Hello,

We sell servo drives to builders of packaging machines and small robots, and we need an AC servo motor with built-in position feedback to go with them. You would make it under contract and it would carry our name, so field returns land on us. We expect 50,000 a year. It is a middle-priced product: cost matters, but not ahead of reliability.

It must give 400 W at 3000 rpm: 1.3 N m continuously, 3.8 N m at peak and 6000 rpm at most. Our drive runs on 200 to 240 V and gives 2.4 A rms continuously and 7.2 A at peak. It also supplies 5 V and reads position over a differential serial pair; we need 20 bits a turn. For fast indexing, keep rotor inertia under 0.35 kg cm². No brake is needed.

Customers' machines have a 50 H7 bore, 5 mm deep, and four M4 threads on a 70 mm circle, with screws driven from the motor's side. Couplings and pulleys need a 14 h6 shaft, 30 mm long from the mounting face, with a 5 mm key and an M5 end thread. Pulleys load it with 245 N sideways at mid-length and 98 N axially, either way. Bearings should last 20,000 hours at rated speed.

Motors sit side by side at 66 mm pitch, so leads may leave from one side only. Behind the mounting face there is 115 mm, and above the axis 50 mm without the cable plugs. Mass: 1.4 kg at most. Our cable sets fit JAE JN8 four-pin and JN6 seven-pin receptacles.

The machines are hosed down: IP67 with the plugs on, except at the shaft. Air reaches 40 °C, and the mounting plate sheds heat at about 1 K/W.

We assume the usual motor maker's resources: machining, grinding, presses, moulding, casting, forging, sintering, extrusions, winding, painting, a board house and catalogue suppliers.

Regards,
Product management, drives

The designer's answer:

## Volts, heat and inertia decide, not strength

The rating agrees with itself: 1.3 N m × 314 rad/s = 408 W. The side load acts 15 mm ahead of the mounting face. With bearing centres 8.4 and 70.5 mm behind it, the front bearing carries 245 × 85.5/62.1 = 337 N and the rear one 92 N. Bending in the shaft is about 17 MPa at the front bearing. Peak torque puts 3.8/0.007 = 543 N on the key, or 12 MPa on the 2 × 22.5 mm that stands in the hub. All of this is light: even tripled for notches, the bending is far below the 250 MPa or so that C45 endures.

The hard limits are the drive's current and voltage, 115 mm of length and the rotor's inertia.

## Filling a 60 mm square

| Choice | Taken | Alternative, and why it loses |
|---|---|---|
| Motor type | Permanent-magnet synchronous | Induction: at about 8 kPa of gap shear, against 22 kPa here, the core alone grows to about 110 mm |
| Rotor | 30.6 mm over the magnets, 40 mm long | 38 mm and 26 mm long gives the same torque, but lifts core and magnets from 0.22 to 0.36 kg cm² |
| Winding | One coil on each of 12 teeth | Overlapping coils: ends of about 15 mm in place of 5.7 mm bring the motor to about 120 mm |
| Body | Extrusion between two castings | One deep casting: 1° of draft over 65 mm is 1.1 mm, nearly half of the 2.5 mm wall |
| Feedback | Optical disc, 1024 lines | Magnet on the shaft's end: one period a turn must be divided a million times, here 1024 times |

Both sockets stand on the top face, so the sides stay clear for the neighbouring motor. The body's corners are recessed in a 6 mm cove, which clears the 7 mm head of an M4 screw by 0.3 mm.

## Turns caught between current and voltage

Each tooth carries 56 turns of 0.5 mm wire, four coils in series a phase. Estimated torque with hot magnets is 1.33 N m at 2.4 A, or 0.55 N m/A. That gives 0.55/√3 × 628 = 200 V between lines at 6000 rpm. More turns would need field weakening at top speed even when hot and unloaded, and fewer would miss the peak torque at 7.2 A. A cold motor has stronger magnets and needs about 1 A of field weakening at top speed. Whether the drive can do this is a question to the buyer; without it, a cold motor on 200 V misses 6000 rpm, and so does a hot one under load, whose magnets alone use up the 200 V.

A phase has about 2.8 ohms hot, so copper loses 3 × 2.4² × 2.8 = 48 W. Ten poles give 250 Hz at 3000 rpm and 500 Hz at 6000. The stator therefore uses 0.35 mm silicon steel, whose eddy loss is half that of 0.5 mm sheet, (0.35/0.5)². The rotor turns with its field, so plain 0.5 mm steel serves there.

The stator is twelve separate T-shaped segments. Each is wound while open all round, which lets copper take 55 % of the coil's space. Tongues and grooves then close the ring. Film sleeves and moulded end caps keep the wire 2.5 mm from the iron along any surface.

Twelve teeth and ten poles cog 60 times a turn, every 6°. Two magnet rows offset by 3° oppose each other's cogging. A glass-fibre band holds the magnets and leaves 0.3 mm to the teeth.

## Holding the stator when hot

Aluminium outgrows steel by about 0.05 mm across 55 mm when heated by 80 K. The 0.08 mm shrink fit keeps a nominal 0.03 mm. An H7 bore alone can use that up, so the limits of bore and ring must be worked out before release. At 150 °C the housing opens by 0.17 mm, enough to slide over. A dowel clocks the ring on the way in.

## A push must not reach the disc

The 6001 bearing beside the encoder is fixed. A push runs through a shaft shoulder into the bearing and the bracket's floor. The front 6202 slides, and a wave washer preloads both rearward with about 60 N. The rear bearing then sees 98 + 60 = 158 N axially. Its equivalent load is 0.56 × 92 + 1.6 × 158 = 304 N, so (5100/304)³ × 10⁶/(60 × 3000) gives about 26,000 h. The front one lasts longer.

## Position to 20 bits

The processor divides each of 1024 lines by 1024. A disc 0.002 mm off centre errs by 0.002/12 rad, or 34 arcseconds, while one count is 1.2. The hub therefore sits on a ground 1:10 taper without play, the disc is centred under a microscope, and a stored table corrects the remaining error. A shim of 0.1 to 0.5 mm sets the 0.6 mm optical gap.

## Pieces and how they are made

| Piece | Material | Process and what it asks |
|---|---|---|
| Housing | Aluminium 6063-T6 | Extruded, sawn, bored in one chucking; fits masked from anodising |
| Front flange, rear bracket, encoder base | Aluminium A380 | Die-cast with draft; 0.5 mm stock on turned faces |
| Stator and rotor sheets | M270-35A; DC01 | Progressive dies; half-sheared pegs lock the stacks |
| Shaft | Steel C45 | Turned, milled, ground; run-outs for the wheel |
| Disc hub | Stainless steel 303 | Taper and disc seat turned in one clamping |
| Coil formers, encoder cover | PBT-GF30 V0 | Moulded; a slide forms the cover's socket tower |
| Dust ring | PBT-GF30 | Moulded |
| Slot liners, labels | PET | Die-cut; the print, with the buyer's name, isn't drawn yet |
| Earth lug; balance plates; gap shim; lid | Phosphor bronze; brass C260; stainless 304; DC01 | Stamped |
| Connection and encoder boards | FR4 | Etched, four layers |
| Lid gasket | NBR | Moulded |

Bearings, wave washer, phase forks, magnets, banding tape, wire, code disc, LED, photodiode array, sockets, O-rings and fasteners are bought.

## No loose power leads

A ring-shaped board joins all 24 coil ends and carries three forks. A fourth fork stands on the bare bracket for earth. The power socket's blades plug into all four as it goes on. Inside the cover, five wires run from the encoder board to its socket and two from the board to the LED. All seven are soldered into the board.

## Building and opening it

1. Wind the segments, close the ring, solder the board, varnish, and shrink the housing on.
2. Build the rotor with its bearings, put it in the flange, and screw the flange to the housing.
3. Fit the bracket, then the power socket.
4. Choose the shim; fit encoder base, disc and board; solder the LED's two leads to the board.
5. Fit the cover, solder its socket's five leads to the board from behind, and store the commutation angle.
6. Fit gasket and lid, then the key and labels.

The lid's five screws open the encoder. The power socket must come off before the bracket. The stator can't be replaced in the field.

## Check against the brief

| Target | Verdict |
|---|---|
| 1.3 N m, 400 W | To be tested; 1.33 N m estimated hot |
| 3.8 N m at 7.2 A | To be tested; no margin when hot, so a shortfall would need more turns, and with them more field weakening at top speed |
| 6000 rpm on 200 V | Missed when cold or loaded, unless the buyer confirms field weakening; then to be tested |
| Inertia 0.35 kg cm² | Met: about 0.3 |
| 20 bits, 5 V serial | To be tested; the board's processor and serial driver are not drawn and must be added |
| Side load and push, 20,000 h | Not shown: fatigue allows 26,000 h, but a grease must be chosen, and its life near 100 °C worked out and tested |
| 98 N pull | To be tested; opens the optical gap by about 0.15 mm |
| Machine, shaft and cable interfaces | Met: pilot 49.99 × 3 mm, 4.5 mm holes on 70 mm, shaft 13.995 × 30 mm, 5 mm key, M5, JN8 and JN6; but one M4 screw needs an angled key |
| 115 mm behind the face | Met: 101.1 over the lid's screws |
| 50 mm above the axis | Met: 44.5 |
| 66 mm pitch | Met: 60.2 over the labels |
| 1.4 kg | Met: 1.2 |
| IP67 except at the shaft | To be tested; O-rings and gasket squeezed 20 % |
| 40 °C air, 1 K/W plate | To be tested; 60 W puts the plate at 100 °C and the winding near 115 °C |
| Middle price | Not costed; quotes for 50,000 a year are needed |

There are five weak spots, and all stay open. The encoder socket's block stands behind one mounting screw, so a straight driver can't reach it; the buyer must say whether an angled key will do. The winding has no temperature sensor and relies on the drive's overload protection, which he has yet to confirm. The encoder board may reach 100 °C and needs 125 °C parts. JST GH connectors are rated for only 85 °C, 15 K too little, so the board has none: its leads, insulated with FEP for 200 °C, are soldered in. Five of them must be unsoldered before the cover comes off; whether that suits his repairs is to be asked. The shaft seal is optional, so the front bearing's own seal faces the machine, and he must decide if hosing calls for the extra one. The earth fork stands 0.4 mm from the connection board, which must have no bare copper there. Solder mask doesn't count as insulation, so the board's rear layer must be free of all copper round the fork, by a distance to be worked out. Phase W's solder joint lies about 2 mm from the fork, and its blade 1.6 mm from the earth blade; whether the distance fits there must be checked too.

At 100 °C, motor and plate burn whoever touches them. The manual therefore demands a guard round both, open enough to let air past. The model has none; who supplies it must be settled with the buyer.

## A close earth fork

The insulation round the earth fork counts as missed until the width of the copper-free zone and the distance to phase W are worked out. The model that follows doesn't have that zone, and release waits for it.

design.py (build123d, millimetres) builds the pieces and their assembly, and ends with product, the parts list, where each made piece names the folder of its shop programs. Its other words: bodies: what moves as one, the first standing still; joins: how the copies of a body hold; joints: a tree, each at 0 in the pose drawn; flexible: thin and springy; cables: drawn only; order: each copy with the way it comes from, and how far; show: about six seconds of the product at work; stands: false if it is held, hung or bolted down; mounted: what a wall, door or bench holds; set: formed after fitting; in_place: wound, tied or threaded where it sits; yearly: how many are made in a year; spec: the ratings, loads, sizes and flows of such a product; drives: what moves each axis; tools: tool points with their payload. Part 1 of 2:

FILE: design.py
"""AC servo motor, 400 W at 3000 rpm, 60 mm flange, with a 20-bit optical encoder.

Pieces are built in the motor's frame: z along the shaft, zero at the mounting face and
negative toward the encoder; y up, toward the sockets; x to the right, seen from the shaft.
"""
import math

from build123d import *


# ---- Frame
FRAME = 60
HALF = FRAME / 2
RECESS = 20.3                       # corner recesses, which let a key reach the mounting screws
COVE_R, LOBE_R = 6, 2.5             # the cove clears the head of an M4 socket screw
FLANGE_BACK, HOUSING_BACK, BRACKET_BACK = -7.5, -73, -76.5
TIE = (-26.5, 16.3)                 # screws of flange and bracket, repeated every quarter turn
COVER_TIE = (-TIE[1], -TIE[0])      # the cover's screws lie in the other four lobes
TIE_D, TIE_CLEAR, TIE_LENGTH = 3, 3.4, 10
TIE_THREAD, TIE_DRILL = 8.5, 10.5
LEAD_IN = 0.4
SPIGOT_PLAY = 0.03                  # H7 on g6
STOCK = 0.5                         # machining stock on the die castings
DIE_DRAFT, CORE_DRAFT = 2, 4
DOWEL_D, DOWEL_GRIP, DOWEL_CORE, DOWEL_L = 2, 0.01, 1.8, 3     # m6, pressed into reamed holes

# ---- Front flange: pilot 50 h7 and four M4 clearance holes on a 70 circle, the 60 mm servo flange
EAR, EAR_R = 6.5, 5
PILOT_D, PILOT_H = 49.99, 3
MOUNT_PCD, MOUNT_D, MOUNT_SINK = 70, 4.5, 5.1
POCKET_W, POCKET_DEPTH = 6.7, 3.6
SEAL_SEAT_D, SEAL_SEAT_Z = 28, -1   # takes the optional 14 x 28 x 4 shaft seal, whose lip runs on the ground shaft end
LIP_D = 18
FRONT_SPIGOT_Z, FRONT_BOSS_Z, FRONT_BOSS_D = -11, -13, 40
SPIGOT_BORE = 49.6
WELL_Z, RIBS, RIB_W = -2.5, 8, 2

# ---- Housing
RAW_BORE = 53.5                     # as extruded
FRONT_REGISTER, STATOR_SEAT, REAR_REGISTER = 54.3, 55, 55.3
SEAT_END = -66.5                    # the seat runs on under the socket's screws
LINES, LINE_START, LINE_PITCH, LINE_W, LINE_DEPTH = 8, 12, 0.65, 0.5, 0.06
WINDOW_Z, WINDOW_L, WINDOW_W, WINDOW_R = -66, 15.4, 6.6, 2.2   # way for the socket's blades
CLOCK_Z, CLOCK_Y = -59.3, 26.7      # a dowel under the socket runs in the top segment's groove and clocks the stator

# ---- Bearings, sealed and with C3 play: bore, outside, width
# The 6001 beside the encoder is the fixed one: a push on the shaft goes through shoulders into the bracket, and a pull draws the disc
# away from the sensor. The 6202 slides, and a wave washer preloads both rearward, so that the disc rests at its least gap.
FRONT_BEARING, FRONT_BEARING_Z = (15, 35, 11), -2.9            # stays 1.5 from the coils
REAR_BEARING, REAR_BEARING_Z = (12, 28, 8), -66.5
FRONT_SHOULDER_Z, REAR_FLOOR_Z = FRONT_BEARING_Z - FRONT_BEARING[2], REAR_BEARING_Z - REAR_BEARING[2]
SEAT_PLAY, BONDED_PLAY, JOURNAL_GRIP = 0.01, 0.02, 0.01        # H7 and G6 seats, m5 journals
RELIEF_D, RELIEF_DEPTH = 24, 0.7    # the bracket's floor touches the outer ring only
WAVE, WAVE_ROOM, WAVE_T, WAVE_BITE = (28, 34), 1, 0.4, 0.1
WAVE_FREE = 2.5                     # the washer's free height
WAVE_FLOOR_Z = FRONT_BEARING_Z + WAVE_ROOM

# ---- O-rings, squeezed 20 %: bore, cord, place, groove width
FRONT_RING = (52.5, 1, -9.2, 1.3)
REAR_RING = (53.5, 1, -71.6, 1.3)
COVER_RING = (44.5, 1.5, -78.6, 2)
SOCKET_CORD, SOCKET_GROOVE_W = 1, 1.4
SOCKET_RING, SOCKET_RING_Z = (17.8, 13.1, 3.4), -63.95         # length, width and radius of its path round window and dowel
SQUEEZE = 0.2

# ---- Rear bracket
REAR_SPIGOT_Z, REAR_BOSS_D = -70, 32
REAR_SPIGOT_BORE = 50.6             # stays 1.5 from the phase terminals
CHANNEL_Z, CHANNEL_D = -75.2, 45
DECK_Z, DECK_D, DECK_HOLE = -77.4, 42, 9                       # seat of the encoder
COVER_SPIGOT_D, COVER_SPIGOT_Z = 47.2, -80.5
PAD_Z, PAD_D = -72.5, 6.6           # tapped bosses in the channel
EARTH_R, EARTH_ANGLE, EARTH_D = 19.4, 40, 3
PIP_ANGLE, PIP_D, PIP_H = 58, 2.2, 1                           # keeps the earth lug from turning
LOCK_T = 0.4                        # toothed washers

# ---- Stator: twelve T-shaped segments. Each is wound alone on a spindle, in layers; then tongues and grooves close them to a ring
TEETH, STACK = 12, 40
STATOR_T, STATOR_SHEETS = 0.35, 114                            # thin silicon steel, as the flux alternates at up to 500 Hz
STATOR_PITCH = STACK / STATOR_SHEETS                           # a sheet with its insulating film
STACK_FRONT = -20
STACK_BACK = STACK_FRONT - STACK
STATOR_D, STATOR_BORE = STATOR_SEAT + 0.08, 31.5               # shrink fit, still tight at 100 C
TOOTH_W, SHOE_U, YOKE_U, SLOT_MOUTH, SLOT_R = 4.3, 16.6, 24.6, 3, 0.4
TONGUE_AT, TONGUE_R, TONGUE_PLAY = 26.5, 0.5, 0.02
BACK_GROOVE_W, BACK_GROOVE_U = DOWEL_D + 0.06, CLOCK_Y - 0.15  # the winder grips here too
LOCK_D, LOCK_GRIP = 1.2, 0.02                                  # half-sheared pegs, by which the die locks the sheets to a stack
STATOR_LOCKS, STATOR_LOCK_H = [(18.6, 0), (22.2, 0)], 0.2
FORMER_PIT = 0.5                                               # clears the pegs of the stack's last sheet
PEG_R, PEG_D, PEG_L, PEG_HOLE = 25.2, 1.2, 1.5, 1.4
# Each side of a coil lies in a closed sleeve of class B film: over its ends and through its lap the wire is 2.5 from the iron
LINER_T, LINER_OVER, LINER_LAP, LINER_PLAY = 0.2, 2.3, 2.6, 0.02
FORMER_U, FORMER_EDGE, FORMER_W, FORMER_H, FORMER_DRAFT = 26.6, 25.9, 11.6, 5.8, 0.55
SADDLE_H = LINER_OVER + LINER_T
CHEEK_T, CHEEK_W, CHEEK_H = 0.9, 7.2, 4.6
STAKE_R, STAKE_D, STAKE_H = 25.6, 2.2, 0.6
# Grade 2 wire, 0.566 over the enamel, in six layers of 12, 12, 12, 10, 7 and 3 turns: the copper takes 55 % of a coil side's 20 mm2.
# Four coils in series: 2.1 ohms. With the magnets at 100 C, 1.33 N m at 2.4 A and 3.8 N m at 7.2 A; 200 V between lines at 6000 rpm
TURNS, WIRE_D, COIL_BUILD = 56, 0.5, 3.2
TAIL_US = (18.9, 23.6)              # a coil's start and finish, on the tooth's centre line
LINK_Z, LINK_T, LINK_D, LINK_BORE = STACK_BACK - FORMER_H, 1, 54.2, 34.4    # connection board
TAIL_HOLE, STAKE_HOLE, POST_HOLE = 1, 1.4, 1                   # wide enough for 24 wire ends to find at once

# ---- Forks for the power socket's blades: U, V and W stand on the connection board, earth on the rear bracket
BLADE_XS, BLADE_Z, BLADE_W, BLADE_T, BLADE_END = (-5.4, -2.6, 2.6, 5.4), -68.1, 1.2, 0.6, 20.5
FORK_T, FORK_W, FORK_TIP_W, FORK_SLOT = 0.5, 1.8, 1.6, 0.8
FORK_BITE, FORK_LAND = 0.09, 0.2    # each prong presses on the blade with a flat land
FORK_ROOT, FORK_THROAT, FORK_GRIP, FORK_TIP = 17.7, 19, 23, 23.5        # heights above the axis
FOOT_Y, FOOT_W = 18.4, 0.6
LUG_W, LUG_BEND_R, LUG_FOOT = 5.6, 1, 15.8

# ---- Rotor: 10 poles in two rows, offset against cogging
POLES, SKEW = 10, 3
CORE_T, CORE_LOCK_H = 0.5, 0.25
CORE_SHEETS = round(STACK / CORE_T)
CORE_D, CORE_BORE, CORE_RIB_W, CORE_RIB_H = 25.6, 16.08, 0.7, 0.5
ROTOR_D, MAGNET_EDGE, GLUE, BAND_T = 30.6, 1.7, 0.04, 0.15
TAB_W, TAB_FLOOR = 3, 6.9           # the sheets' tab runs in a keyway of the shaft
PLATE_D, PLATE_T, PLATE_BORE, PLATE_HOLES, PLATE_HOLE, PLATE_PCD = 28, 1.5, 15.97, 10, 2, 22

# ---- Shaft: end 14 h6 x 30, keyway for a 5 x 5 key to DIN 6885, centre thread M5
SHAFT_D, SHAFT_END = 13.995, 30
SHAFT_STEP = SEAL_SEAT_Z - 0.3      # the bearing's journal begins behind the seal's seat
KEY_W, KEY_L, KEYWAY_L, KEYWAY_DEPTH = 5, 22.5, 25, 3
KEY_ANGLE = -25
END_THREAD_D, END_THREAD, END_DRILL = 5, 10, 13.5              # depths
COLLAR_D, CORE_SEAT_D = 19, 16.02
COLLAR_BACK = STACK_FRONT + PLATE_T
STUB_D, STUB_TAPER, STUB_Z, SHAFT_BACK = 8, 1 / 10, REAR_FLOOR_Z, -84   # the ground taper centres the disc's hub without play
STUB_THREAD_D, STUB_THREAD, STUB_DRILL = 3, 7, 9
HUB_PIN_Z, HUB_PIN_Y = -81.5, 2.8   # the hub's dowel runs in a keyway in line with the core's, which ties the disc to the magnets
HUB_KEYWAY_W, HUB_KEYWAY_FLOOR, HUB_KEYWAY_END = DOWEL_D + 0.03, HUB_PIN_Y - 0.2, HUB_PIN_Z + 1
NECK_W, NECK_DEPTH = 1.3, 0.2       # run-outs for the grinding wheel

# ---- Encoder
BASE_T, BASE_HOLE, BASE_SLOT = 2.5, 14, 6
SHIM_T, SHIM_BORE = 0.3, 30         # chosen from 0.1 to 0.5 for each motor, to set the optical gap within 0.05
BASE_Z = DECK_Z - SHIM_T
BASE_TOP = BASE_Z - BASE_T
POST_R, POST_D, POST_ANGLES, BASE_SCREW_ANGLES = 18.3, 4.8, (90, 210, 330), (0, 180)
SMALL_D, SMALL_CLEAR, POST_THREAD, POST_DRILL = 2, 2.2, 5, 6.5 # M2
DOWEL_ANGLES, BOARD_DOWEL_L, DOWEL_SUNK, DOWEL_HOLE = (30, 150), 6, 4.4, 2.05      # two dowels hold the sensor over its tracks
DISC_D, DISC_BORE, DISC_T, DISC_Z, TRACK_R = 28, 10, 1, -85.5, 12
DISC_PLAY = 0.08                    # room in which the track is centred on the taper to 0.002, under a microscope, before the glue is cured
HUB_D, HUB_FRONT, HUB_FLOOR, HUB_FLANGE_D, HUB_FLANGE_T = 12, -78.6, SHAFT_BACK - 0.5, 16, 1.2
JACK_D = 4                          # the M3 screw passes this thread; an M4 screw lifts the hub off its taper
DUST_BORE, DUST_WALL, LAMP_BOSS_D, LAMP_BOSS_H = 29, 1.2, 5.6, 4.3
DUST_PLAY = 0.2                     # the board rests on the posts alone
LED_D, LED_PITCH, LED_LEG, LED_LEG_R, LED_LEG_Z = 3, 2.54, 0.5, 19, BASE_TOP - 1
OPTICAL_GAP, SENSOR = 0.6, (6, 4, 1.3)                         # 98 N of push takes 0.02 of the gap, and a pull adds 0.15
BOARD_Z = DISC_Z - DISC_T - OPTICAL_GAP - SENSOR[2]
BOARD_D, BOARD_T, BOARD_HOLE = 44, 1.2, 8
# The board may reach 100 C, too hot for small plugs: its leads, insulated with FEP, are soldered into holes outside the dust ring
SIGNAL_HOLES, LAMP_HOLES = [(6 + 1.25 * k, 16) for k in range(5)], [(-1, -18), (1, -18)]
LEAD_HOLE, LEAD_TURN = 0.5, 2.1     # the insulation stops at the board; each lead turns aside that far behind it

# ---- Encoder cover and lid
LENGTH, LID_T = 99, 1
LID_Z = LID_T - LENGTH
COVER_HALF, FOOT_BACK, COVER_BACK = 29.85, -81.5, LID_Z
COVER_DRAFT, ROOM_DRAFT, COVER_PLAY = 1, 0.6, 0.25
GASKET_W, GASKET_H = 0.9, 2         # moulded NBR, pressed into a groove of the cover's rim and squeezed 20 %
GLAND_W, GLAND_DEPTH, GLAND_LAND = 1.3, GASKET_H * (1 - SQUEEZE), 0.9
SCALLOP, RIDGE, EAR_EDGE = (-12.6, 22.6), -20.6, (-22.8, 19.5)
NOTCH_R = 3.3                       # clears the heads of the bracket's screws
BLOCK_FRONT, PLINTH_X, PLINTH_Y = -82.8, -4.2, 33
TOWER_X, TOWER_W, TOWER_KNEE, TOWER_TOP, TOWER_L, TOWER_R = 17.4, 22, 36, 39.5, 13.7, 1.8
TOWER_Z = -90.7
BAND_BACK, BAND_OUT, BAND_UP = -86, 0.8, 0.3                   # raised band along the plinth's front
LATCH_X, LATCH = 6.6, (0.8, 3.2, 0.6)                          # slots beside the shroud
INSERT_GRID, INSERT_D, INSERT_L = (17, 8), 3, 3
LOFT_Y, LOFT_W, LOFT_FRONT = 34.8, 11.4, -85                   # room for the harness under the socket
LID_INSET, LID_HOLE, LID_PILOT, LID_PILOT_DEPTH = 0.3, 2.8, 2, 12.5
TOP_SCREW = (0, 29.7)
CORNER_SCREW = (25, 27)
SIGNAL_SHROUD, SIGNAL_TOP, SIGNAL_SEAT = (10, 7.8), 44.5, 36.4 # JAE JN6 receptacle, seven pins
SIGNAL_PINS = [(-3, 1.2), (-1, 1.2), (1, 1.2), (3, 1.2), (-2, -1.2), (0, -1.2), (2, -1.2)]
SIGNAL_TAIL_Y = 33

# ---- Power socket: JAE JN8 receptacle, four pins
POWER_Z, POWER_BASE, POWER_H = -64.3, (27.6, 16.6), 4.3
POWER_SCREW_X, POWER_EAR_R, POWER_SCREW_D, POWER_SEAT = 11.7, 5, 2.5, 2.3
POWER_THREAD, POWER_DRILL = 3.4, 4.1                           # blind, so that no water passes the ring
SKIRT_H, SKIRT_T, SKIRT_PLAY = 2, 0.5, 0.15                    # lines the window
NOSE_Y, NOSE_FRONT = 25, -67.1      # the skirt runs on behind the blades, and shields them from the housing's wall
POWER_SHROUD, POWER_TOP, POWER_HOLES = (14.8, 7.6), 38.6, (22.8, 12)
POWER_PINS = (-4.5, -1.5, 1.5, 4.5)

# ---- Labels, print left off
LABEL_T, WARNING_SIDE, WARNING_AT = 0.1, 17.5, (-39.7, -2.4)
RATING, RATING_Z = (40, 20), -40


def polar(radius, angle):
    return radius * math.cos(math.radians(angle)), radius * math.sin(math.radians(angle))


def spun(points, angle):
    """Points (x, y, ...) turned about the axis."""
    c, s = polar(1, angle)
    return [(x * c - y * s, x * s + y * c, *rest) for x, y, *rest in points]


def around(points, count=4):
    return [p for k in range(count) for p in spun(points, 360 * k / count)]


def outline(points, plane=Plane.XY):
    """A closed sketch through corners (x, y) or (x, y, radius)."""
    with BuildSketch(plane) as sketch:
        with BuildLine():
            FilletPolyline(*[p[:2] for p in points], radius=[p[2] if len(p) > 2 else 0 for p in points], close=True)
        make_face()
    return sketch.sketch


def inset(points, by):
    """Corners (x, y, radius) of a counter-clockwise outline, moved inward; the radii follow."""
    moved = []
    for before, (x, y, r), after in zip([points[-1], *points], points, [*points[1:], points[0]]):
        a, b = Vector(x - before[0], y - before[1]).normalized(), Vector(after[0] - x, after[1] - y).normalized()
        shift = Vector(-a.Y - b.Y, a.X + b.X) * (by / (1 + a.dot(b)))
        moved.append((x + shift.X, y + shift.Y, max(r - math.copysign(1, a.cross(b).Z) * by, 0.2)))
    return moved


def turned(points):
    """A half section (r, z) for revolving."""
    return outline(points, Plane.XZ)


def level(z):
    return Plane.XY.offset(z)


def deck(y, x=0, z=0):
    """A plane that looks up at height y; its own y runs rearward."""
    return Plane((x, y, z), x_dir=(1, 0, 0), z_dir=(0, 1, 0))


def lean(height, angle):
    return abs(height) * math.tan(math.radians(angle))


def gland(ring):
    """An O-ring's groove: bottom diameter, front and back."""
    bore, cord, z, width = ring
    return bore + SQUEEZE * cord, z + width / 2, z - width / 2


def groove(ring):
    d, front, back = gland(ring)
    return turned([(d / 2, front), (d / 2 + 1.5, front), (d / 2 + 1.5, back), (d / 2, back)])


def drilled(d, depth, thread=None, thread_depth=0):
    """The solid of a blind hole that runs down from z = 0, tapped or reamed near its mouth."""
    mouth = [(thread / 2, 0), (thread / 2, -thread_depth), (d / 2, -thread_depth)] if thread else [(d / 2, 0)]
    with BuildPart() as hole:
        revolve(turned([(0, 0), *mouth, (d / 2, -depth), (0, -depth - lean(d / 2, 20))]), Axis.Z)
    return hole.part


UP, DOWN = (0, 0, 1), (0, 0, -1)
TIES, COVER_TIES = around([TIE]), around([COVER_TIE])
MOUNTS = around([polar(MOUNT_PCD / 2, 45)])
LID_SCREWS = [*TIES[:3], TOP_SCREW, CORNER_SCREW]
TOOTH_ANGLES = [360 * k / TEETH for k in range(TEETH)]
STAKES = [polar(STAKE_R, a) for a in TOOTH_ANGLES]
POSTS = [polar(POST_R, a) for a in POST_ANGLES]
DOWELS = [polar(POST_R, a) for a in DOWEL_ANGLES]
BASE_SCREWS = [polar(POST_R, a) for a in BASE_SCREW_ANGLES]
EARTH_AT, PIP_AT = polar(EARTH_R, EARTH_ANGLE), polar(EARTH_R, PIP_ANGLE)
CORNER = [(HALF, RECESS, LOBE_R), (RECESS, RECESS, COVE_R), (RECESS, HALF, LOBE_R)]


# ======== Frame

def flange_well():
    """One of the cored pockets between bearing boss and spigot, from one rib to the next."""
    with BuildPart() as well:
        with BuildSketch(level(FRONT_SPIGOT_Z)) as mouth:
            Circle(SPIGOT_BORE / 2)
            Circle(FRONT_BOSS_D / 2 + 0.35, mode=Mode.SUBTRACT)
            root = RIB_W / 2 / math.tan(math.pi / RIBS)
            Polygon((root, RIB_W / 2), (FRAME, RIB_W / 2), *spun([(FRAME, -RIB_W / 2)], 360 / RIBS), align=None, mode=Mode.INTERSECT)
            fillet(mouth.vertices(), 1.8)
        extrude(amount=WELL_Z - FRONT_SPIGOT_Z, taper=CORE_DRAFT)
        fillet(well.edges().group_by(Axis.Z)[-1], 1)
    return well.part


def flange_casting():
    boss, core = FRONT_BOSS_D / 2, flange_well()
    seat, lip, spigot = FRONT_BEARING[1] / 2 - STOCK, LIP_D / 2 - STOCK, FRONT_REGISTER / 2 + STOCK
    floor = WAVE_FLOOR_Z - STOCK
    with BuildPart() as casting:
        with BuildSketch(level(-EAR)):
            RectangleRounded(FRAME, FRAME, EAR_R)
        extrude(amount=EAR + STOCK, taper=DIE_DRAFT)
        extrude(outline(around(CORNER), level(-EAR)), amount=-FLANGE_BACK - EAR + STOCK, dir=DOWN)
        # pilot, spigot and bearing boss
        revolve(turned([(0, PILOT_H), (PILOT_D / 2 + STOCK - 0.15, PILOT_H), (PILOT_D / 2 + STOCK, 0), (spigot, -EAR),
                        (spigot - 0.2, FRONT_SPIGOT_Z), (boss + 0.35, FRONT_SPIGOT_Z), (boss + 0.2, FRONT_BOSS_Z, 0.5), (0, FRONT_BOSS_Z)]), Axis.Z)
        with PolarLocations(0, RIBS, 180 / RIBS):
            add(core, mode=Mode.SUBTRACT)
        # cored bore
        revolve(turned([(0, PILOT_H), (SEAL_SEAT_D / 2 - STOCK + 0.2, PILOT_H), (SEAL_SEAT_D / 2 - STOCK - 0.15, SEAL_SEAT_Z + STOCK, 0.8),
                        (lip + 0.15, SEAL_SEAT_Z + STOCK), (lip - 0.15, floor), (seat - 0.3, floor, 0.8), (seat + 0.3, FRONT_BOSS_Z),
                        (0, FRONT_BOSS_Z)]), Axis.Z, mode=Mode.SUBTRACT)
        # screw pockets, open to the edge
        half = POCKET_W / 2 + lean(POCKET_DEPTH + STOCK, CORE_DRAFT) / 2
        pocket = [(TIE[0] + half, TIE[1] + half, half - 0.1), (-HALF - 2, TIE[1] + half), (-HALF - 2, TIE[1] - half), (TIE[0] + half, TIE[1] - half, half - 0.1)]
        for angle in range(0, 360, 90):
            extrude(outline(spun(pocket, angle), level(STOCK)), amount=POCKET_DEPTH + STOCK, dir=DOWN, taper=CORE_DRAFT, mode=Mode.SUBTRACT)
        # cored mounting holes
        with BuildSketch(level(STOCK)):
            with Locations(*MOUNTS):
                Circle(MOUNT_D / 2 - 0.15)
        extrude(amount=-EAR - STOCK, taper=CORE_DRAFT, mode=Mode.SUBTRACT)
        # the lobes without a screw are cored from behind
        with BuildSketch(level(FLANGE_BACK - STOCK)):
            with Locations(*COVER_TIES):
                Circle(2)
        extrude(amount=5, taper=CORE_DRAFT, mode=Mode.SUBTRACT)
    return casting.part


FLANGE_FACE = [(PILOT_D / 2 - 0.3, PILOT_H), (PILOT_D / 2, PILOT_H - 0.3), (PILOT_D / 2, 0), (FRAME * 0.7, 0)]
FLANGE_SPIGOT = [((FRONT_REGISTER - SPIGOT_PLAY) / 2 - LEAD_IN, FRONT_SPIGOT_Z), ((FRONT_REGISTER - SPIGOT_PLAY) / 2, FRONT_SPIGOT_Z + LEAD_IN),
                 ((FRONT_REGISTER - SPIGOT_PLAY) / 2, FLANGE_BACK), (FRAME * 0.7, FLANGE_BACK)]
FLANGE_RECESS = [(SEAL_SEAT_D / 2 + 0.8, PILOT_H), (SEAL_SEAT_D / 2, PILOT_H - 0.8), (SEAL_SEAT_D / 2, SEAL_SEAT_Z), (LIP_D / 2, SEAL_SEAT_Z)]
FRONT_SEAT_R = (FRONT_BEARING[1] + SEAT_PLAY) / 2
FLANGE_BORE = [(FRONT_SEAT_R + LEAD_IN, FRONT_BOSS_Z), (FRONT_SEAT_R, FRONT_BOSS_Z + LEAD_IN), (FRONT_SEAT_R, WAVE_FLOOR_Z), (LIP_D / 2, WAVE_FLOOR_Z)]


def make_front_flange():
    with BuildPart() as flange:
        add(flange_casting())
        revolve(turned([*FLANGE_FACE, (FLANGE_FACE[-1][0], PILOT_H)]), Axis.Z, mode=Mode.SUBTRACT)
        revolve(turned([*FLANGE_SPIGOT, (FLANGE_SPIGOT[-1][0], FRONT_SPIGOT_Z)]), Axis.Z, mode=Mode.SUBTRACT)
        revolve(turned([(0, PILOT_H), *FLANGE_RECESS, *FLANGE_BORE[::-1], (0, FRONT_BOSS_Z)]), Axis.Z, mode=Mode.SUBTRACT)
        revolve(groove(FRONT_RING), Axis.Z, mode=Mode.SUBTRACT)
        with Locations(*MOUNTS):
            CounterSinkHole(MOUNT_D / 2, MOUNT_SINK / 2, counter_sink_angle=90)
        with Locations(*TIES):
            Hole(TIE_CLEAR / 2)
    return flange.part


def housing_section():
    """The extrusion's outside: recessed corners, and two bands of fine lines on each side."""
    centres = [LINE_START + k * LINE_PITCH for k in range(LINES)]
    lines = [p for y in [-c for c in centres[::-1]] + centres for p in ((HALF, y - LINE_W / 2), (HALF - LINE_DEPTH, y), (HALF, y + LINE_W / 2))]
    return around(lines + CORNER + spun(CORNER, 90), 2)


HOUSING_BORE = [(REAR_REGISTER / 2 + LEAD_IN, HOUSING_BACK), (REAR_REGISTER / 2, HOUSING_BACK + LEAD_IN), (REAR_REGISTER / 2, SEAT_END - 1),
                (STATOR_SEAT / 2, SEAT_END), (STATOR_SEAT / 2, STACK_FRONT), (FRONT_REGISTER / 2, STACK_FRONT),
                (FRONT_REGISTER / 2, FLANGE_BACK - LEAD_IN), (FRONT_REGISTER / 2 + LEAD_IN, FLANGE_BACK)]


def make_housing():
    with BuildPart() as housing:
        extrude(outline(housing_section(), level(FLANGE_BACK)), amount=FLANGE_BACK - HOUSING_BACK, dir=DOWN)
        revolve(turned([(0, HOUSING_BACK), *HOUSING_BORE, (0, FLANGE_BACK)]), Axis.Z, mode=Mode.SUBTRACT)
        tapped = drilled(TIE_D - 0.5, TIE_DRILL, TIE_D, TIE_THREAD)
        with Locations(*[(x, y, FLANGE_BACK) for x, y in TIES]):
            add(tapped, mode=Mode.SUBTRACT)
        with Locations(*[Location((x, y, HOUSING_BACK), (180, 0, 0)) for x, y in TIES + COVER_TIES]):
            add(tapped, mode=Mode.SUBTRACT)
        with BuildSketch(deck(HALF, z=WINDOW_Z)):
            RectangleRounded(WINDOW_L, WINDOW_W, WINDOW_R)
        extrude(amount=-HALF / 3, mode=Mode.SUBTRACT)
        with Locations(deck(HALF, z=CLOCK_Z).location):
            Hole(DOWEL_D / 2, HALF / 3)
        with Locations(*[deck(HALF, x, POWER_Z).location for x in (-POWER_SCREW_X, POWER_SCREW_X)]):
            add(drilled(POWER_SCREW_D - 0.45, POWER_DRILL, POWER_SCREW_D, POWER_THREAD), mode=Mode.SUBTRACT)
    return housing.part


RELIEF_Z = REAR_FLOOR_Z - RELIEF_DEPTH


def earth_pad(width):
    """An oblong round the earth screw and the pip."""
    with BuildSketch() as pad:
        SlotCenterPoint(((EARTH_AT[0] + PIP_AT[0]) / 2, (EARTH_AT[1] + PIP_AT[1]) / 2), EARTH_AT, width)
    return pad.sketch


def bracket_casting():
    boss, well, seat = REAR_BOSS_D / 2, REAR_SPIGOT_BORE / 2, REAR_BEARING[1] / 2 - STOCK
    spigot, ring, hole = REAR_REGISTER / 2 + STOCK, COVER_SPIGOT_D / 2 + STOCK, DECK_HOLE / 2 - STOCK
    front, back = HOUSING_BACK + STOCK, BRACKET_BACK - STOCK
    with BuildPart() as casting:
        extrude(outline(around(CORNER), level(front)), amount=front - back, dir=DOWN, taper=DIE_DRAFT)
        revolve(turned([(0, REAR_BEARING_Z), (boss, REAR_BEARING_Z, 0.5), (boss + 0.2, REAR_SPIGOT_Z), (spigot - 0.15, REAR_SPIGOT_Z), (spigot, front),
                        (ring, back), (ring - 0.2, COVER_SPIGOT_Z), (0, COVER_SPIGOT_Z)]), Axis.Z)
        # channel for the forks, with the bosses of the earth lug and the encoder's screws
        revolve(turned([(boss + 0.2, REAR_SPIGOT_Z), (boss + 0.55, CHANNEL_Z, 1), (CHANNEL_D / 2, CHANNEL_Z, 1), (well - 0.25, HOUSING_BACK, 1),
                        (well, REAR_SPIGOT_Z)]), Axis.Z, mode=Mode.SUBTRACT)
        with BuildSketch(level(CHANNEL_Z - 0.5)):
            with Locations(*BASE_SCREWS):
                Circle(PAD_D / 2)
            add(earth_pad(PAD_D + 0.4))
        extrude(amount=PAD_Z - CHANNEL_Z + 0.5, taper=CORE_DRAFT)
        with BuildSketch(level(PAD_Z)):
            with Locations(PIP_AT):
                Circle(PIP_D / 2)
        extrude(amount=PIP_H, taper=2 * CORE_DRAFT)
        # cored bearing seat and encoder seat
        revolve(turned([(0, REAR_BEARING_Z), (seat + 0.25, REAR_BEARING_Z), (seat - 0.25, REAR_FLOOR_Z + STOCK, 0.8), (RELIEF_D / 2 - STOCK, REAR_FLOOR_Z + STOCK),
                        (RELIEF_D / 2 - STOCK - RELIEF_DEPTH, RELIEF_Z + STOCK), (hole + 0.15, RELIEF_Z + STOCK),
                        (hole - 0.15, DECK_Z - STOCK), (DECK_D / 2 - STOCK - 0.1, DECK_Z - STOCK, 0.8), (DECK_D / 2 - STOCK + 0.15, COVER_SPIGOT_Z),
                        (0, COVER_SPIGOT_Z)]), Axis.Z, mode=Mode.SUBTRACT)
    return casting.part


REAR_SEAT_R = (REAR_BEARING[1] + BONDED_PLAY) / 2
BRACKET_SPIGOT = [((REAR_REGISTER - SPIGOT_PLAY) / 2 - LEAD_IN, REAR_SPIGOT_Z), ((REAR_REGISTER - SPIGOT_PLAY) / 2, REAR_SPIGOT_Z - LEAD_IN),
                  ((REAR_REGISTER - SPIGOT_PLAY) / 2, HOUSING_BACK), (FRAME * 0.65, HOUSING_BACK)]
BRACKET_RING = [((COVER_SPIGOT_D - COVER_PLAY) / 2 - LEAD_IN, COVER_SPIGOT_Z), ((COVER_SPIGOT_D - COVER_PLAY) / 2, COVER_SPIGOT_Z + LEAD_IN),
                ((COVER_SPIGOT_D - COVER_PLAY) / 2, BRACKET_BACK), (FRAME * 0.65, BRACKET_BACK)]
BRACKET_BORE = [(REAR_SEAT_R + LEAD_IN, REAR_BEARING_Z), (REAR_SEAT_R, REAR_BEARING_Z - LEAD_IN), (REAR_SEAT_R, REAR_FLOOR_Z),
                (RELIEF_D / 2, REAR_FLOOR_Z), (RELIEF_D / 2 - RELIEF_DEPTH, RELIEF_Z), (DECK_HOLE / 2, RELIEF_Z)]
BRACKET_DECK = [(DECK_D / 2 + LEAD_IN, COVER_SPIGOT_Z), (DECK_D / 2, COVER_SPIGOT_Z + LEAD_IN), (DECK_D / 2, DECK_Z), (DECK_HOLE / 2, DECK_Z)]


def make_rear_bracket():
    with BuildPart() as bracket:
        add(bracket_casting())
        revolve(turned([*BRACKET_SPIGOT, (BRACKET_SPIGOT[-1][0], REAR_SPIGOT_Z)]), Axis.Z, mode=Mode.SUBTRACT)
        revolve(turned([*BRACKET_RING, (BRACKET_RING[-1][0], COVER_SPIGOT_Z)]), Axis.Z, mode=Mode.SUBTRACT)
        revolve(turned([(0, REAR_BEARING_Z), *BRACKET_BORE, *BRACKET_DECK[::-1], (0, COVER_SPIGOT_Z)]), Axis.Z, mode=Mode.SUBTRACT)
        for ring in (REAR_RING, COVER_RING):
            revolve(groove(ring), Axis.Z, mode=Mode.SUBTRACT)
        with BuildSketch(level(PAD_Z)):
            with Locations(*TIES, *COVER_TIES):
                Circle(TIE_CLEAR / 2)
            with Locations(*BASE_SCREWS):
                Circle(SMALL_D / 2)
            with Locations(EARTH_AT):
                Circle(EARTH_D / 2)
        extrude(amount=DECK_Z - PAD_Z, mode=Mode.SUBTRACT)
    return bracket.part


# ======== Stator

HALF_PITCH = 180 / TEETH


def flank(u, gap):
    """How far from a tooth's centre line the point lies that is u along it and gap short of the middle of the slot."""
    return lean(u, HALF_PITCH) - gap / math.cos(math.radians(HALF_PITCH))


def both_sides(points):
    return points + [(x, -y, *rest) for x, y, *rest in points[::-1]]


def segment_outline():
    """The tooth on the x axis, with its shoe and its twelfth of the yoke."""
    bore, rim = STATOR_BORE / 2 - 1, STATOR_D / 2 + 1
    half = [(bore, flank(bore, SLOT_MOUTH / 2)), (SHOE_U, flank(SHOE_U, SLOT_MOUTH / 2), 0.25), (SHOE_U, TOOTH_W / 2, SLOT_R),
            (YOKE_U, TOOTH_W / 2, SLOT_R), (YOKE_U, flank(YOKE_U, 0)), (rim, flank(rim, 0))]
    tee = outline(both_sides(half)[::-1])
    with BuildSketch() as segment:
        Circle(STATOR_D / 2)
        Circle(STATOR_BORE / 2, mode=Mode.SUBTRACT)
        add(tee, mode=Mode.INTERSECT)
        with Locations(polar(TONGUE_AT, HALF_PITCH)):
            Circle(TONGUE_R)
        with Locations(polar(TONGUE_AT, -HALF_PITCH)):
            Circle(TONGUE_R + TONGUE_PLAY, mode=Mode.SUBTRACT)
        with Locations((STATOR_D / 2, 0)):
            RectangleRounded(STATOR_D - 2 * BACK_GROOVE_U, BACK_GROOVE_W, 0.25, mode=Mode.SUBTRACT)
    return segment.sketch


def lamination(shape, thickness, locks, lock_h):
    """A sheet with a peg above and a pit below at each lock."""
    with BuildPart() as sheet:
        extrude(shape, amount=thickness, dir=UP)
        with BuildSketch(level(thickness)):
            with Locations(*locks):
                Circle(LOCK_D / 2)
        extrude(amount=lock_h)
        with BuildSketch():
            with Locations(*locks):
                Circle((LOCK_D - LOCK_GRIP) / 2)
        extrude(amount=lock_h, mode=Mode.SUBTRACT)
    return sheet.part


def make_stator_sheet():
    with BuildPart() as sheet:
        add(lamination(segment_outline(), STATOR_T, STATOR_LOCKS, STATOR_LOCK_H))
        with Locations((PEG_R, 0)):
            Hole(PEG_HOLE / 2)
    return sheet.part


LAP_GAP = LINER_T + 2 * LINER_PLAY
LAP_U = YOKE_U - SLOT_R - LINER_LAP


def liner_face(depth):
    """The liner's corners at that depth in the film: long flap, shoe, tooth, yoke, and the short flap that is tucked under the long one."""
    shoe, yoke, tooth, r = SHOE_U + depth, YOKE_U - depth, TOOTH_W / 2 + depth, SLOT_R - depth
    on_flap = lambda u, gap: spun([(u / math.cos(math.radians(HALF_PITCH)), -gap - depth)], HALF_PITCH)[0]
    return [on_flap(YOKE_U - SLOT_R, LINER_PLAY), (shoe, flank(shoe, LINER_PLAY + depth), r), (shoe, tooth, r), (yoke, tooth, r),
            (yoke, flank(yoke, LAP_GAP + depth), r), on_flap(LAP_U - 0.2, LAP_GAP)]


def make_slot_liner():
    """z = 0 in the middle of the stack. The flaps stand open while the tooth is wound, and are then folded over the coil."""
    with BuildPart() as liner:
        extrude(outline(liner_face(0) + liner_face(LINER_T)[::-1]), amount=STACK / 2 + LINER_OVER, both=True)
    return liner.part


def former():
    """The end cap that carries a coil over the end of its tooth and over the liners' edges; z = 0 lies on the stack."""
    flange = both_sides([(YOKE_U, -FORMER_W / 2, 0.3), (FORMER_EDGE, -FORMER_W / 2, 0.3), (FORMER_U, -FORMER_W / 6, 4)])
    saddle = both_sides([(SHOE_U - CHEEK_T / 2, -TOOTH_W / 2), (PEG_R, -TOOTH_W / 2)])
    with BuildPart() as cap:
        extrude(outline(flange), amount=FORMER_H, dir=UP, taper=FORMER_DRAFT)
        with BuildSketch():
            with Locations((SHOE_U - CHEEK_T / 2, 0)):
                RectangleRounded(CHEEK_T, CHEEK_W, 0.15)
        extrude(amount=CHEEK_H, taper=FORMER_DRAFT)
        extrude(outline(saddle), amount=SADDLE_H, dir=UP)
        with BuildSketch():
            with Locations((PEG_R, 0)):
                Circle(PEG_D / 2)
        extrude(amount=-PEG_L)
    return cap.part


def make_front_former():
    """Two pits take the pegs of the stack's last sheet."""
    with BuildPart() as cap:
        add(former())
        with Locations(*STATOR_LOCKS):
            Hole(LOCK_D / 2 + 0.1, FORMER_PIT)
    return cap.part


def rear_former(pin):
    with BuildPart() as cap:
        add(former())
        with BuildSketch(level(FORMER_H)):
            with Locations((STAKE_R, 0)):
                Circle(PEG_D / 2)
        extrude(amount=pin)
    return cap.part


def make_rear_former():
    with BuildPart() as cap:
        add(rear_former(LINK_T))
        with BuildSketch(level(FORMER_H + LINK_T)):
            with Locations((STAKE_R, 0)):
                Circle(STAKE_D / 2)
        extrude(amount=STAKE_H)
    return cap.part


def make_coil():
    """The winding of the tooth on the x axis, z = 0 in the middle of the stack, with its two ends."""
    wide, long, bend = TOOTH_W + 2 * (LINER_T + LINER_PLAY), STACK + 2 * SADDLE_H, 0.3
    start, end = SHOE_U + LINER_T + 0.06, YOKE_U - LINER_T - 0.06
    builds = ((start, flank(start, LAP_GAP) - wide / 2), (LAP_U, flank(LAP_U, LAP_GAP + LINER_T + LINER_PLAY) - wide / 2), (end, COIL_BUILD))
    with BuildPart() as coil:
        for u, build in builds:
            with BuildSketch(Plane.YZ.offset(u)):
                RectangleRounded(wide + 2 * build, long + 2 * build, bend + build)
        loft(ruled=True)
        with BuildSketch(Plane.YZ.offset(start)):
            RectangleRounded(wide, long, bend)
        extrude(amount=end - start, mode=Mode.SUBTRACT)
        with BuildSketch(level(-long / 2)):
            with Locations(*[(u, 0) for u in TAIL_US]):
                Circle(WIRE_D / 2)
        extrude(amount=SADDLE_H - FORMER_H - LINK_T - 0.4)
    return coil.part


TAILS = around([(u, 0) for u in TAIL_US], TEETH)
TERMINALS = [(-x, FOOT_Y) for x in BLADE_XS[:3]]    # the board faces rearward, so its x runs against the motor's


def make_connection_board():
    with BuildPart() as board:
        with BuildSketch():
            Circle(LINK_D / 2)
            Circle(LINK_BORE / 2, mode=Mode.SUBTRACT)
            for places, d in ((TAILS, TAIL_HOLE), (STAKES, STAKE_HOLE), (TERMINALS, POST_HOLE)):
                with Locations(*places):
                    Circle(d / 2, mode=Mode.SUBTRACT)
        extrude(amount=LINK_T)
    return board.part


def fork():
    """Corners (y, z) of two tapered prongs that open upward, from the root of the front one round to that of the rear one; drawn into their blade."""
    grip = BLADE_T / 2 - FORK_BITE
    prong = [(FORK_ROOT, FORK_W / 2), (FORK_THROAT, FORK_W / 2), (FORK_TIP, FORK_TIP_W / 2, 0.1), (FORK_TIP, FORK_SLOT / 2 + 0.15),
             (FORK_GRIP, grip, 0.2), (FORK_GRIP - FORK_LAND, grip, 0.2), (FORK_GRIP - 0.7, FORK_SLOT / 2), (FORK_THROAT, FORK_SLOT / 2, 0.35)]
    return [(y, BLADE_Z + z, *r) for y, z, *r in both_sides(prong)]


def make_phase_terminal():
    """Its shoulder stands on the connection board, and its foot is soldered in it."""
    seat, near, far = LINK_Z - LINK_T, FOOT_Y - FOOT_W / 2, FOOT_Y + FOOT_W / 2
    foot = [(FORK_ROOT, seat), (near, seat), (near, LINK_Z), (far, LINK_Z), (far, seat), (FORK_THROAT, seat)]
    with BuildPart() as terminal:
        extrude(outline(foot + fork()[1:], Plane.YZ), amount=FORK_T / 2, both=True)
    return terminal.part


LUG_X = BLADE_XS[3] + FORK_T / 2 + LUG_BEND_R    # where the lug's bend leaves its pad
LUG_HOLES = ((EARTH_AT, EARTH_D + 0.2), (PIP_AT, PIP_D + 0.1))
LUG_LEG = [(FORK_THROAT, PAD_Z + FORK_T + LUG_BEND_R), (LUG_FOOT, PAD_Z + FORK_T + LUG_BEND_R),
           (LUG_FOOT, BLADE_Z + FORK_W / 2, 1), *fork()[1:-1]]


def lug_base():
    with BuildSketch() as base:
        add(earth_pad(LUG_W))
        with Locations((LUG_X, LUG_FOOT)):
            Rectangle(PIP_AT[0] - LUG_X, FORK_THROAT - LUG_FOOT, align=Align.MIN)
    return base.sketch


def make_earth_lug():
    """Lies on its pad in the rear bracket, and turns up into a fork like those of the phases."""
    leg_x, bend_z = BLADE_XS[3] - FORK_T / 2, PAD_Z + FORK_T + LUG_BEND_R
    with BuildPart() as lug:
        with BuildSketch(level(PAD_Z)):
            add(lug_base())
            for place, d in LUG_HOLES:
                with Locations(place):
                    Circle(d / 2, mode=Mode.SUBTRACT)
        extrude(amount=FORK_T)
        with BuildSketch(Plane.XZ.offset(-LUG_FOOT)):
            with Locations((LUG_X, bend_z)):
                Circle(LUG_BEND_R + FORK_T)
                Circle(LUG_BEND_R, mode=Mode.SUBTRACT)
                Rectangle(LUG_W, LUG_W, align=Align.MAX, mode=Mode.INTERSECT)
        extrude(amount=LUG_FOOT - FORK_THROAT)
        extrude(outline(LUG_LEG, Plane.YZ.offset(leg_x)), amount=FORK_T, dir=(1, 0, 0))
    return lug.part


# ======== Rotor

def stub_r(z):
    return (STUB_D - (STUB_Z - z) * STUB_TAPER) / 2


FRONT_JOURNAL_R, REAR_JOURNAL_R = (FRONT_BEARING[0] + JOURNAL_GRIP) / 2, (REAR_BEARING[0] + JOURNAL_GRIP) / 2
SHAFT_NOSE = [(SHAFT_D / 2 - 0.6, SHAFT_END), (SHAFT_D / 2, SHAFT_END - 0.6), (SHAFT_D / 2, SHAFT_STEP), (FRONT_JOURNAL_R, SHAFT_STEP - 0.9),
              (FRONT_JOURNAL_R, FRONT_SHOULDER_Z), (COLLAR_D / 2, FRONT_SHOULDER_Z)]
SHAFT_TAIL = [(stub_r(SHAFT_BACK) - LEAD_IN, SHAFT_BACK), (stub_r(SHAFT_BACK + LEAD_IN), SHAFT_BACK + LEAD_IN), (STUB_D / 2, STUB_Z),
              (REAR_JOURNAL_R - LEAD_IN, STUB_Z), (REAR_JOURNAL_R, STUB_Z + LEAD_IN), (REAR_JOURNAL_R, REAR_BEARING_Z), (CORE_SEAT_D / 2 - LEAD_IN, REAR_BEARING_Z),
              (CORE_SEAT_D / 2, REAR_BEARING_Z + LEAD_IN), (CORE_SEAT_D / 2, COLLAR_BACK), (COLLAR_D / 2, COLLAR_BACK)]
NECKS = [(FRONT_JOURNAL_R, FRONT_SHOULDER_Z, 1), (REAR_JOURNAL_R, REAR_BEARING_Z, -1), (STUB_D / 2, STUB_Z, -1)]
CORE_KEYWAY = (STACK_FRONT, REAR_BEARING_Z)


def make_shaft():
    with BuildPart() as shaft:
        revolve(turned([(0, SHAFT_END), *SHAFT_NOSE, *SHAFT_TAIL[::-1], (0, SHAFT_BACK)]), Axis.Z)
        for r, z, way in NECKS:
            revolve(turned([(r - NECK_DEPTH, z), (r + 0.1, z), (r + 0.1, z + way * NECK_W), (r - NECK_DEPTH, z + way * NECK_W)]), Axis.Z, mode=Mode.SUBTRACT)
        with Locations((0, 0, SHAFT_END)):
            add(drilled(END_THREAD_D - 0.8, END_DRILL, END_THREAD_D, END_THREAD), mode=Mode.SUBTRACT)
            Cone(0, END_THREAD_D / 2 + 0.5, END_THREAD_D / 2 + 0.5, align=(Align.CENTER, Align.CENTER, Align.MAX), mode=Mode.SUBTRACT)
        with Locations(Location((0, 0, SHAFT_BACK), (180, 0, 0))):
            add(drilled(STUB_THREAD_D - 0.5, STUB_DRILL, STUB_THREAD_D, STUB_THREAD), mode=Mode.SUBTRACT)
            Cone(0, STUB_THREAD_D / 2 + 0.4, STUB_THREAD_D / 2 + 0.4, align=(Align.CENTER, Align.CENTER, Align.MAX), mode=Mode.SUBTRACT)
        with BuildSketch(deck(SHAFT_D / 2 - KEYWAY_DEPTH, z=SHAFT_END)):
            SlotOverall(2 * KEYWAY_L, KEY_W - 0.02, rotation=90)    # P9
        extrude(amount=KEY_W, mode=Mode.SUBTRACT)
        with BuildSketch(deck(HUB_KEYWAY_FLOOR, z=SHAFT_BACK)):
            SlotCenterToCenter(2 * (HUB_KEYWAY_END - SHAFT_BACK), HUB_KEYWAY_W, rotation=90)
        extrude(amount=HUB_KEYWAY_W, mode=Mode.SUBTRACT)
        with BuildSketch(deck(TAB_FLOOR, z=sum(CORE_KEYWAY) / 2)):
            SlotCenterToCenter(CORE_KEYWAY[0] - CORE_KEYWAY[1], TAB_W, rotation=90)
        extrude(amount=TAB_W, mode=Mode.SUBTRACT)
    return shaft.part


def make_key():
    with BuildPart() as key:
        Box(KEY_W, KEY_W, KEY_L, align=(Align.CENTER, Align.MIN, Align.MAX))
        chamfer(key.edges().filter_by(Axis.Z), 0.3)
    return key.part


PLATE_PLACES = around([(0, PLATE_PCD / 2)], PLATE_HOLES)
ROTOR_LOCKS = PLATE_PLACES[1::2]    # the pegs of the outermost sheets stand in holes of the balance plates


def make_rotor_sheet():
    """The ribs stand half the skew off the tab, so that the rear stack, turned over, is offset by all of it."""
    with BuildSketch() as shape:
        Circle(CORE_D / 2)
        with PolarLocations(CORE_D / 2, POLES, 90 + SKEW / 2):
            RectangleRounded(2 * CORE_RIB_H, CORE_RIB_W, 0.25)
        Circle(CORE_BORE / 2, mode=Mode.SUBTRACT)
        with Locations((0, CORE_BORE / 2)):
            RectangleRounded(TAB_W - 0.06, CORE_BORE - 2 * TAB_FLOOR - 0.2, 0.3)
    return lamination(shape.sketch, CORE_T, ROTOR_LOCKS, CORE_LOCK_H)


def make_magnet():
    """A bread-loaf arc on the x axis: thinner edges round off its field."""
    inner = CORE_D / 2 + GLUE
    half = 180 / POLES - math.degrees((CORE_RIB_W / 2 + GLUE) / inner)
    with BuildPart() as magnet:
        with BuildSketch():
            with BuildLine():
                ThreePointArc(polar(inner, -half), (inner, 0), polar(inner, half))
                Line(polar(inner, half), polar(inner + MAGNET_EDGE, half))
                ThreePointArc(polar(inner + MAGNET_EDGE, half), (ROTOR_D / 2, 0), polar(inner + MAGNET_EDGE, -half))
                Line(polar(inner + MAGNET_EDGE, -half), polar(inner, -half))
            make_face()
        extrude(amount=STACK / 2)
    return magnet.part

def tube(bore, outside, length):
    with BuildPart() as ring:
        with BuildSketch():
            Circle(outside / 2)
            Circle(bore / 2, mode=Mode.SUBTRACT)
        extrude(amount=length)
    return ring.part


def make_magnet_band():
    return tube(ROTOR_D, ROTOR_D + 2 * BAND_T, STACK)


def make_balance_plate():
    with BuildPart() as plate:
        add(tube(PLATE_BORE, PLATE_D, PLATE_T))
        chamfer(plate.edges().filter_by(GeomType.CIRCLE).group_by(SortBy.RADIUS)[0].sort_by(Axis.Z)[-1], 0.3)
        with Locations(*PLATE_PLACES):
            Hole(PLATE_HOLE / 2)
    return plate.part


def bearing_rings(bore, outside, width):
    land = bore + 0.32 * (outside - bore)
    return tube(bore, land, width), tube(land + 0.6, outside, width)


def dowel(length):
    """ISO 2338."""
    with BuildPart() as pin:
        Cylinder((DOWEL_D + DOWEL_GRIP) / 2, length, align=(Align.CENTER, Align.CENTER, Align.MIN))
        chamfer(pin.edges().filter_by(GeomType.CIRCLE), 0.2)
    return pin.part


def make_wave_washer():
    """Three waves, drawn a tenth into the bearing and the flange, which it presses apart."""
    swing = (WAVE_ROOM - WAVE_T) / 2 + WAVE_BITE
    rims = [Edge.make_spline([(*polar(d / 2, a), swing * math.cos(math.radians(3 * a))) for a in range(0, 360, 15)], periodic=True) for d in WAVE]
    with BuildPart() as washer:
        add(Solid.extrude(Face.make_surface_from_curves(*rims), (0, 0, WAVE_T)))
    return washer.part


def o_ring(ring):
    with BuildPart() as seal:
        Torus((ring[0] + ring[1]) / 2, ring[1] / 2)
    return seal.part


# ======== Encoder

BASE_D = DECK_D - 0.04


def base_casting():
    with BuildPart() as casting:
        revolve(turned([(BASE_HOLE / 2, BASE_Z + STOCK), (BASE_D / 2 + STOCK, BASE_Z + STOCK), (BASE_D / 2 + STOCK - 0.15, BASE_TOP),
                        (BASE_HOLE / 2 + 0.25, BASE_TOP)]), Axis.Z)
        with BuildSketch(level(BASE_TOP)):
            with Locations(*POSTS, *DOWELS):
                Circle(POST_D / 2)
        extrude(amount=BOARD_Z - BASE_TOP - STOCK, taper=DIE_DRAFT)
        # way for the LED's legs
        with BuildSketch(level(BASE_TOP)):
            with Locations((0, -BASE_D / 2)):
                RectangleRounded(BASE_SLOT, 2 * (BASE_D / 2 - TRACK_R + LED_D), 2)
        extrude(amount=BASE_T + STOCK, taper=CORE_DRAFT, mode=Mode.SUBTRACT)
    return casting.part


BASE_RIM = [(BASE_HOLE / 2 - 1, BASE_Z), (BASE_D / 2 - LEAD_IN, BASE_Z), (BASE_D / 2, BASE_Z - LEAD_IN), (BASE_D / 2, BASE_TOP - STOCK)]


def make_encoder_base():
    with BuildPart() as base:
        add(base_casting())
        revolve(turned([*BASE_RIM, (BASE_D / 2, BOARD_Z), (BASE_RIM[0][0], BOARD_Z)]), Axis.Z, mode=Mode.INTERSECT)
        with Locations(*[Location((x, y, BOARD_Z), (180, 0, 0)) for x, y in POSTS]):
            add(drilled(SMALL_D - 0.4, POST_DRILL, SMALL_D, POST_THREAD), mode=Mode.SUBTRACT)
        with Locations(*[Location((x, y, BOARD_Z), (180, 0, 0)) for x, y in DOWELS]):
            add(drilled(DOWEL_CORE, POST_DRILL, DOWEL_D, POST_THREAD), mode=Mode.SUBTRACT)
        with Locations(*[(x, y, BASE_Z) for x, y in BASE_SCREWS]):
            Hole(SMALL_CLEAR / 2)
    return base.part


SHIM_D, SHIM_HOLE = DECK_D - 0.2, SMALL_CLEAR + 0.2


def make_gap_shim():
    with BuildPart() as shim:
        add(tube(SHIM_BORE, SHIM_D, SHIM_T))
        with Locations(*BASE_SCREWS):
            Hole(SHIM_HOLE / 2)
    return shim.part


def make_dust_ring():
    """Stands between the base and the board, inside the posts; a key in the base's slot puts the LED under the sensor."""
    top, bore = BOARD_Z + DUST_PLAY, DUST_BORE / 2
    draft = lean(BASE_TOP - top, 1)
    with BuildPart() as ring:
        revolve(turned([(bore, BASE_TOP), (bore + DUST_WALL, BASE_TOP), (bore + DUST_WALL - draft, top), (bore + draft, top)]), Axis.Z)
        with BuildSketch(level(BASE_TOP)):
            with Locations((0, -TRACK_R)):
                Circle(LAMP_BOSS_D / 2)
                Rectangle(LAMP_BOSS_D / 2, bore - TRACK_R + DUST_WALL / 2, align=(Align.CENTER, Align.MAX))
        extrude(amount=-LAMP_BOSS_H, taper=1)
        with BuildSketch(level(BASE_TOP)):
            Circle(bore + DUST_WALL)
            Circle(bore, mode=Mode.SUBTRACT)
            Rectangle(BASE_SLOT - 0.3, DUST_BORE, align=(Align.CENTER, Align.MAX), mode=Mode.INTERSECT)
        extrude(amount=1)
        with Locations((0, -TRACK_R, BASE_TOP)):
            Hole(LED_D / 2 + GLUE)
    return ring.part


def make_led():
    """Looks rearward through the disc; its two legs are bent round the dust ring, and end outside it."""
    out, reach = LED_LEG_R - TRACK_R, LED_LEG_Z - BASE_TOP
    near, far, half = 1.35, 1.35 + LED_LEG, LED_LEG / 2
    leg = [(half, 1), (half, far, 0.8), (-out - half, far, 0.8), (-out - half, reach), (-out + half, reach), (-out + half, near, 0.3), (-half, near, 0.3), (-half, 1)]
    with BuildPart() as led:
        revolve(turned([(0, 1), (1.9, 1), (1.9, 0), (LED_D / 2, 0), (LED_D / 2, -4.2, 1.4), (0, -4.2)]), Axis.Z)
        for x in (-LED_PITCH / 2, LED_PITCH / 2):
            extrude(outline(leg, Plane.YZ.offset(x - half)), amount=LED_LEG, dir=(1, 0, 0))
    return led.part


HUB_BACK = DISC_Z - DISC_T
HUB_NOSE = [(HUB_D / 2 - 0.3, HUB_FRONT), (HUB_D / 2, HUB_FRONT - 0.3), (HUB_D / 2, DISC_Z + HUB_FLANGE_T), (HUB_FLANGE_D / 2, DISC_Z + HUB_FLANGE_T)]
HUB_SEAT = [(DISC_BORE / 2 - DISC_PLAY - 0.3, HUB_BACK), (DISC_BORE / 2 - DISC_PLAY, HUB_BACK + 0.3), (DISC_BORE / 2 - DISC_PLAY, DISC_Z), (HUB_FLANGE_D / 2, DISC_Z)]
HUB_SOCKET = [(stub_r(HUB_FRONT) + 0.3, HUB_FRONT), (stub_r(HUB_FRONT - 0.3), HUB_FRONT - 0.3), (stub_r(HUB_FLOOR), HUB_FLOOR), (JACK_D / 2, HUB_FLOOR)]


def make_disc_hub():
    with BuildPart() as hub:
        revolve(turned([*HUB_NOSE, *HUB_SEAT[::-1], (JACK_D / 2, HUB_BACK), *HUB_SOCKET[::-1]]), Axis.Z)
        with Locations(deck(HUB_D / 2, z=HUB_PIN_Z).location):
            Hole(DOWEL_D / 2, HUB_D / 2)
    return hub.part


def make_code_disc():
    return tube(DISC_BORE, DISC_D, DISC_T)


def make_encoder_board():
    """It faces rearward, so its x runs against the motor's."""
    leads = [(-x, y) for x, y in SIGNAL_HOLES + LAMP_HOLES]
    with BuildPart() as board:
        with BuildSketch():
            Circle(BOARD_D / 2)
            for places, d in (([(0, 0)], BOARD_HOLE), (POSTS, SMALL_CLEAR), (DOWELS, DOWEL_HOLE), (leads, LEAD_HOLE)):
                with Locations(*places):
                    Circle(d / 2, mode=Mode.SUBTRACT)
        extrude(amount=BOARD_T)
    return board.part


ON_FLOOR = (Align.CENTER, Align.CENTER, Align.MIN)


def make_photodiode_array():
    with BuildPart() as sensor:
        Box(*SENSOR, align=ON_FLOOR)
        with Locations((0, 0, SENSOR[2])):
            Box(SENSOR[0] - 2, SENSOR[1] - 2, 0.2, mode=Mode.SUBTRACT)
    return sensor.part


# ======== Cover

def cover_corner(by=0.0):
    """One corner of the cover: the scallop of its own screw, a ridge, and the ear of a lid screw."""
    return [(SCALLOP[0] + by, COVER_HALF - by, 1), (SCALLOP[0] + by, SCALLOP[1] - by, 3.5 + by), (RIDGE + by / 2, SCALLOP[1] - by, 1.5),
            (EAR_EDGE[0] + by / 2, EAR_EDGE[1] - by, 3), (-COVER_HALF + by, EAR_EDGE[1] - by, LOBE_R)]


TOWER_RIGHT = TOWER_X + TOWER_W / 2
BLOCK = [(PLINTH_X, PLINTH_Y + 2), (PLINTH_X, 25), (18, 19.2), (SCALLOP[1] - 0.1, 19.2), (SCALLOP[1] - 0.1, 21.1), (TOWER_RIGHT + 0.1, 23.5, 3), (TOWER_RIGHT + 0.1, PLINTH_Y + 2)]
BLOCK_PARTING = BLOCK_FRONT - TOWER_R
RIM = LID_INSET + GLAND_LAND + GLAND_W / 2    # from the cover's outside to the middle of the gasket
ROOM_IN = GLAND_W / 2 + GLAND_LAND            # and from there to the room


def gasket_path():
    """Follows the rim round three corners and the socket block, and passes inside every screw of the lid."""
    edge, scallop, ear = COVER_HALF - RIM, (SCALLOP[0] + RIM, SCALLOP[1] - RIM), TIE[1] - 3.4
    corner = [(scallop[0], edge, 1.8), (*scallop, 5), (RIDGE + 1, scallop[1], 2), (TIE[0] + 1.7, ear, 2), (-edge, ear, 1.7)]
    left, right = (TOWER_X + side * (LOFT_W / 2 + ROOM_IN) for side in (-1, 1))
    roof, shelf, low = LOFT_Y + ROOM_IN, PLINTH_Y - GLAND_LAND - GLAND_W, TOP_SCREW[1] - 3.3
    block = [(scallop[1], CORNER_SCREW[1] + 1.6, 2), (right, CORNER_SCREW[1] + 3.6, 2), (right, roof, 2), (left, roof, 2), (left, shelf, 1),
             (5.5, shelf, 2), (2.2, low, 2), (-2, low, 2), (-5.5, edge, 2)]
    return around(corner)[:17] + block


def rim_band(width):
    """A band of that width along the gasket's path."""
    return outline(inset(gasket_path(), -width / 2)) - outline(inset(gasket_path(), width / 2))


def gasket_groove():
    band = level(COVER_BACK) * rim_band(GLAND_W)
    with BuildPart() as slot:
        extrude(band, amount=GLAND_DEPTH, dir=UP)
    return slot.part
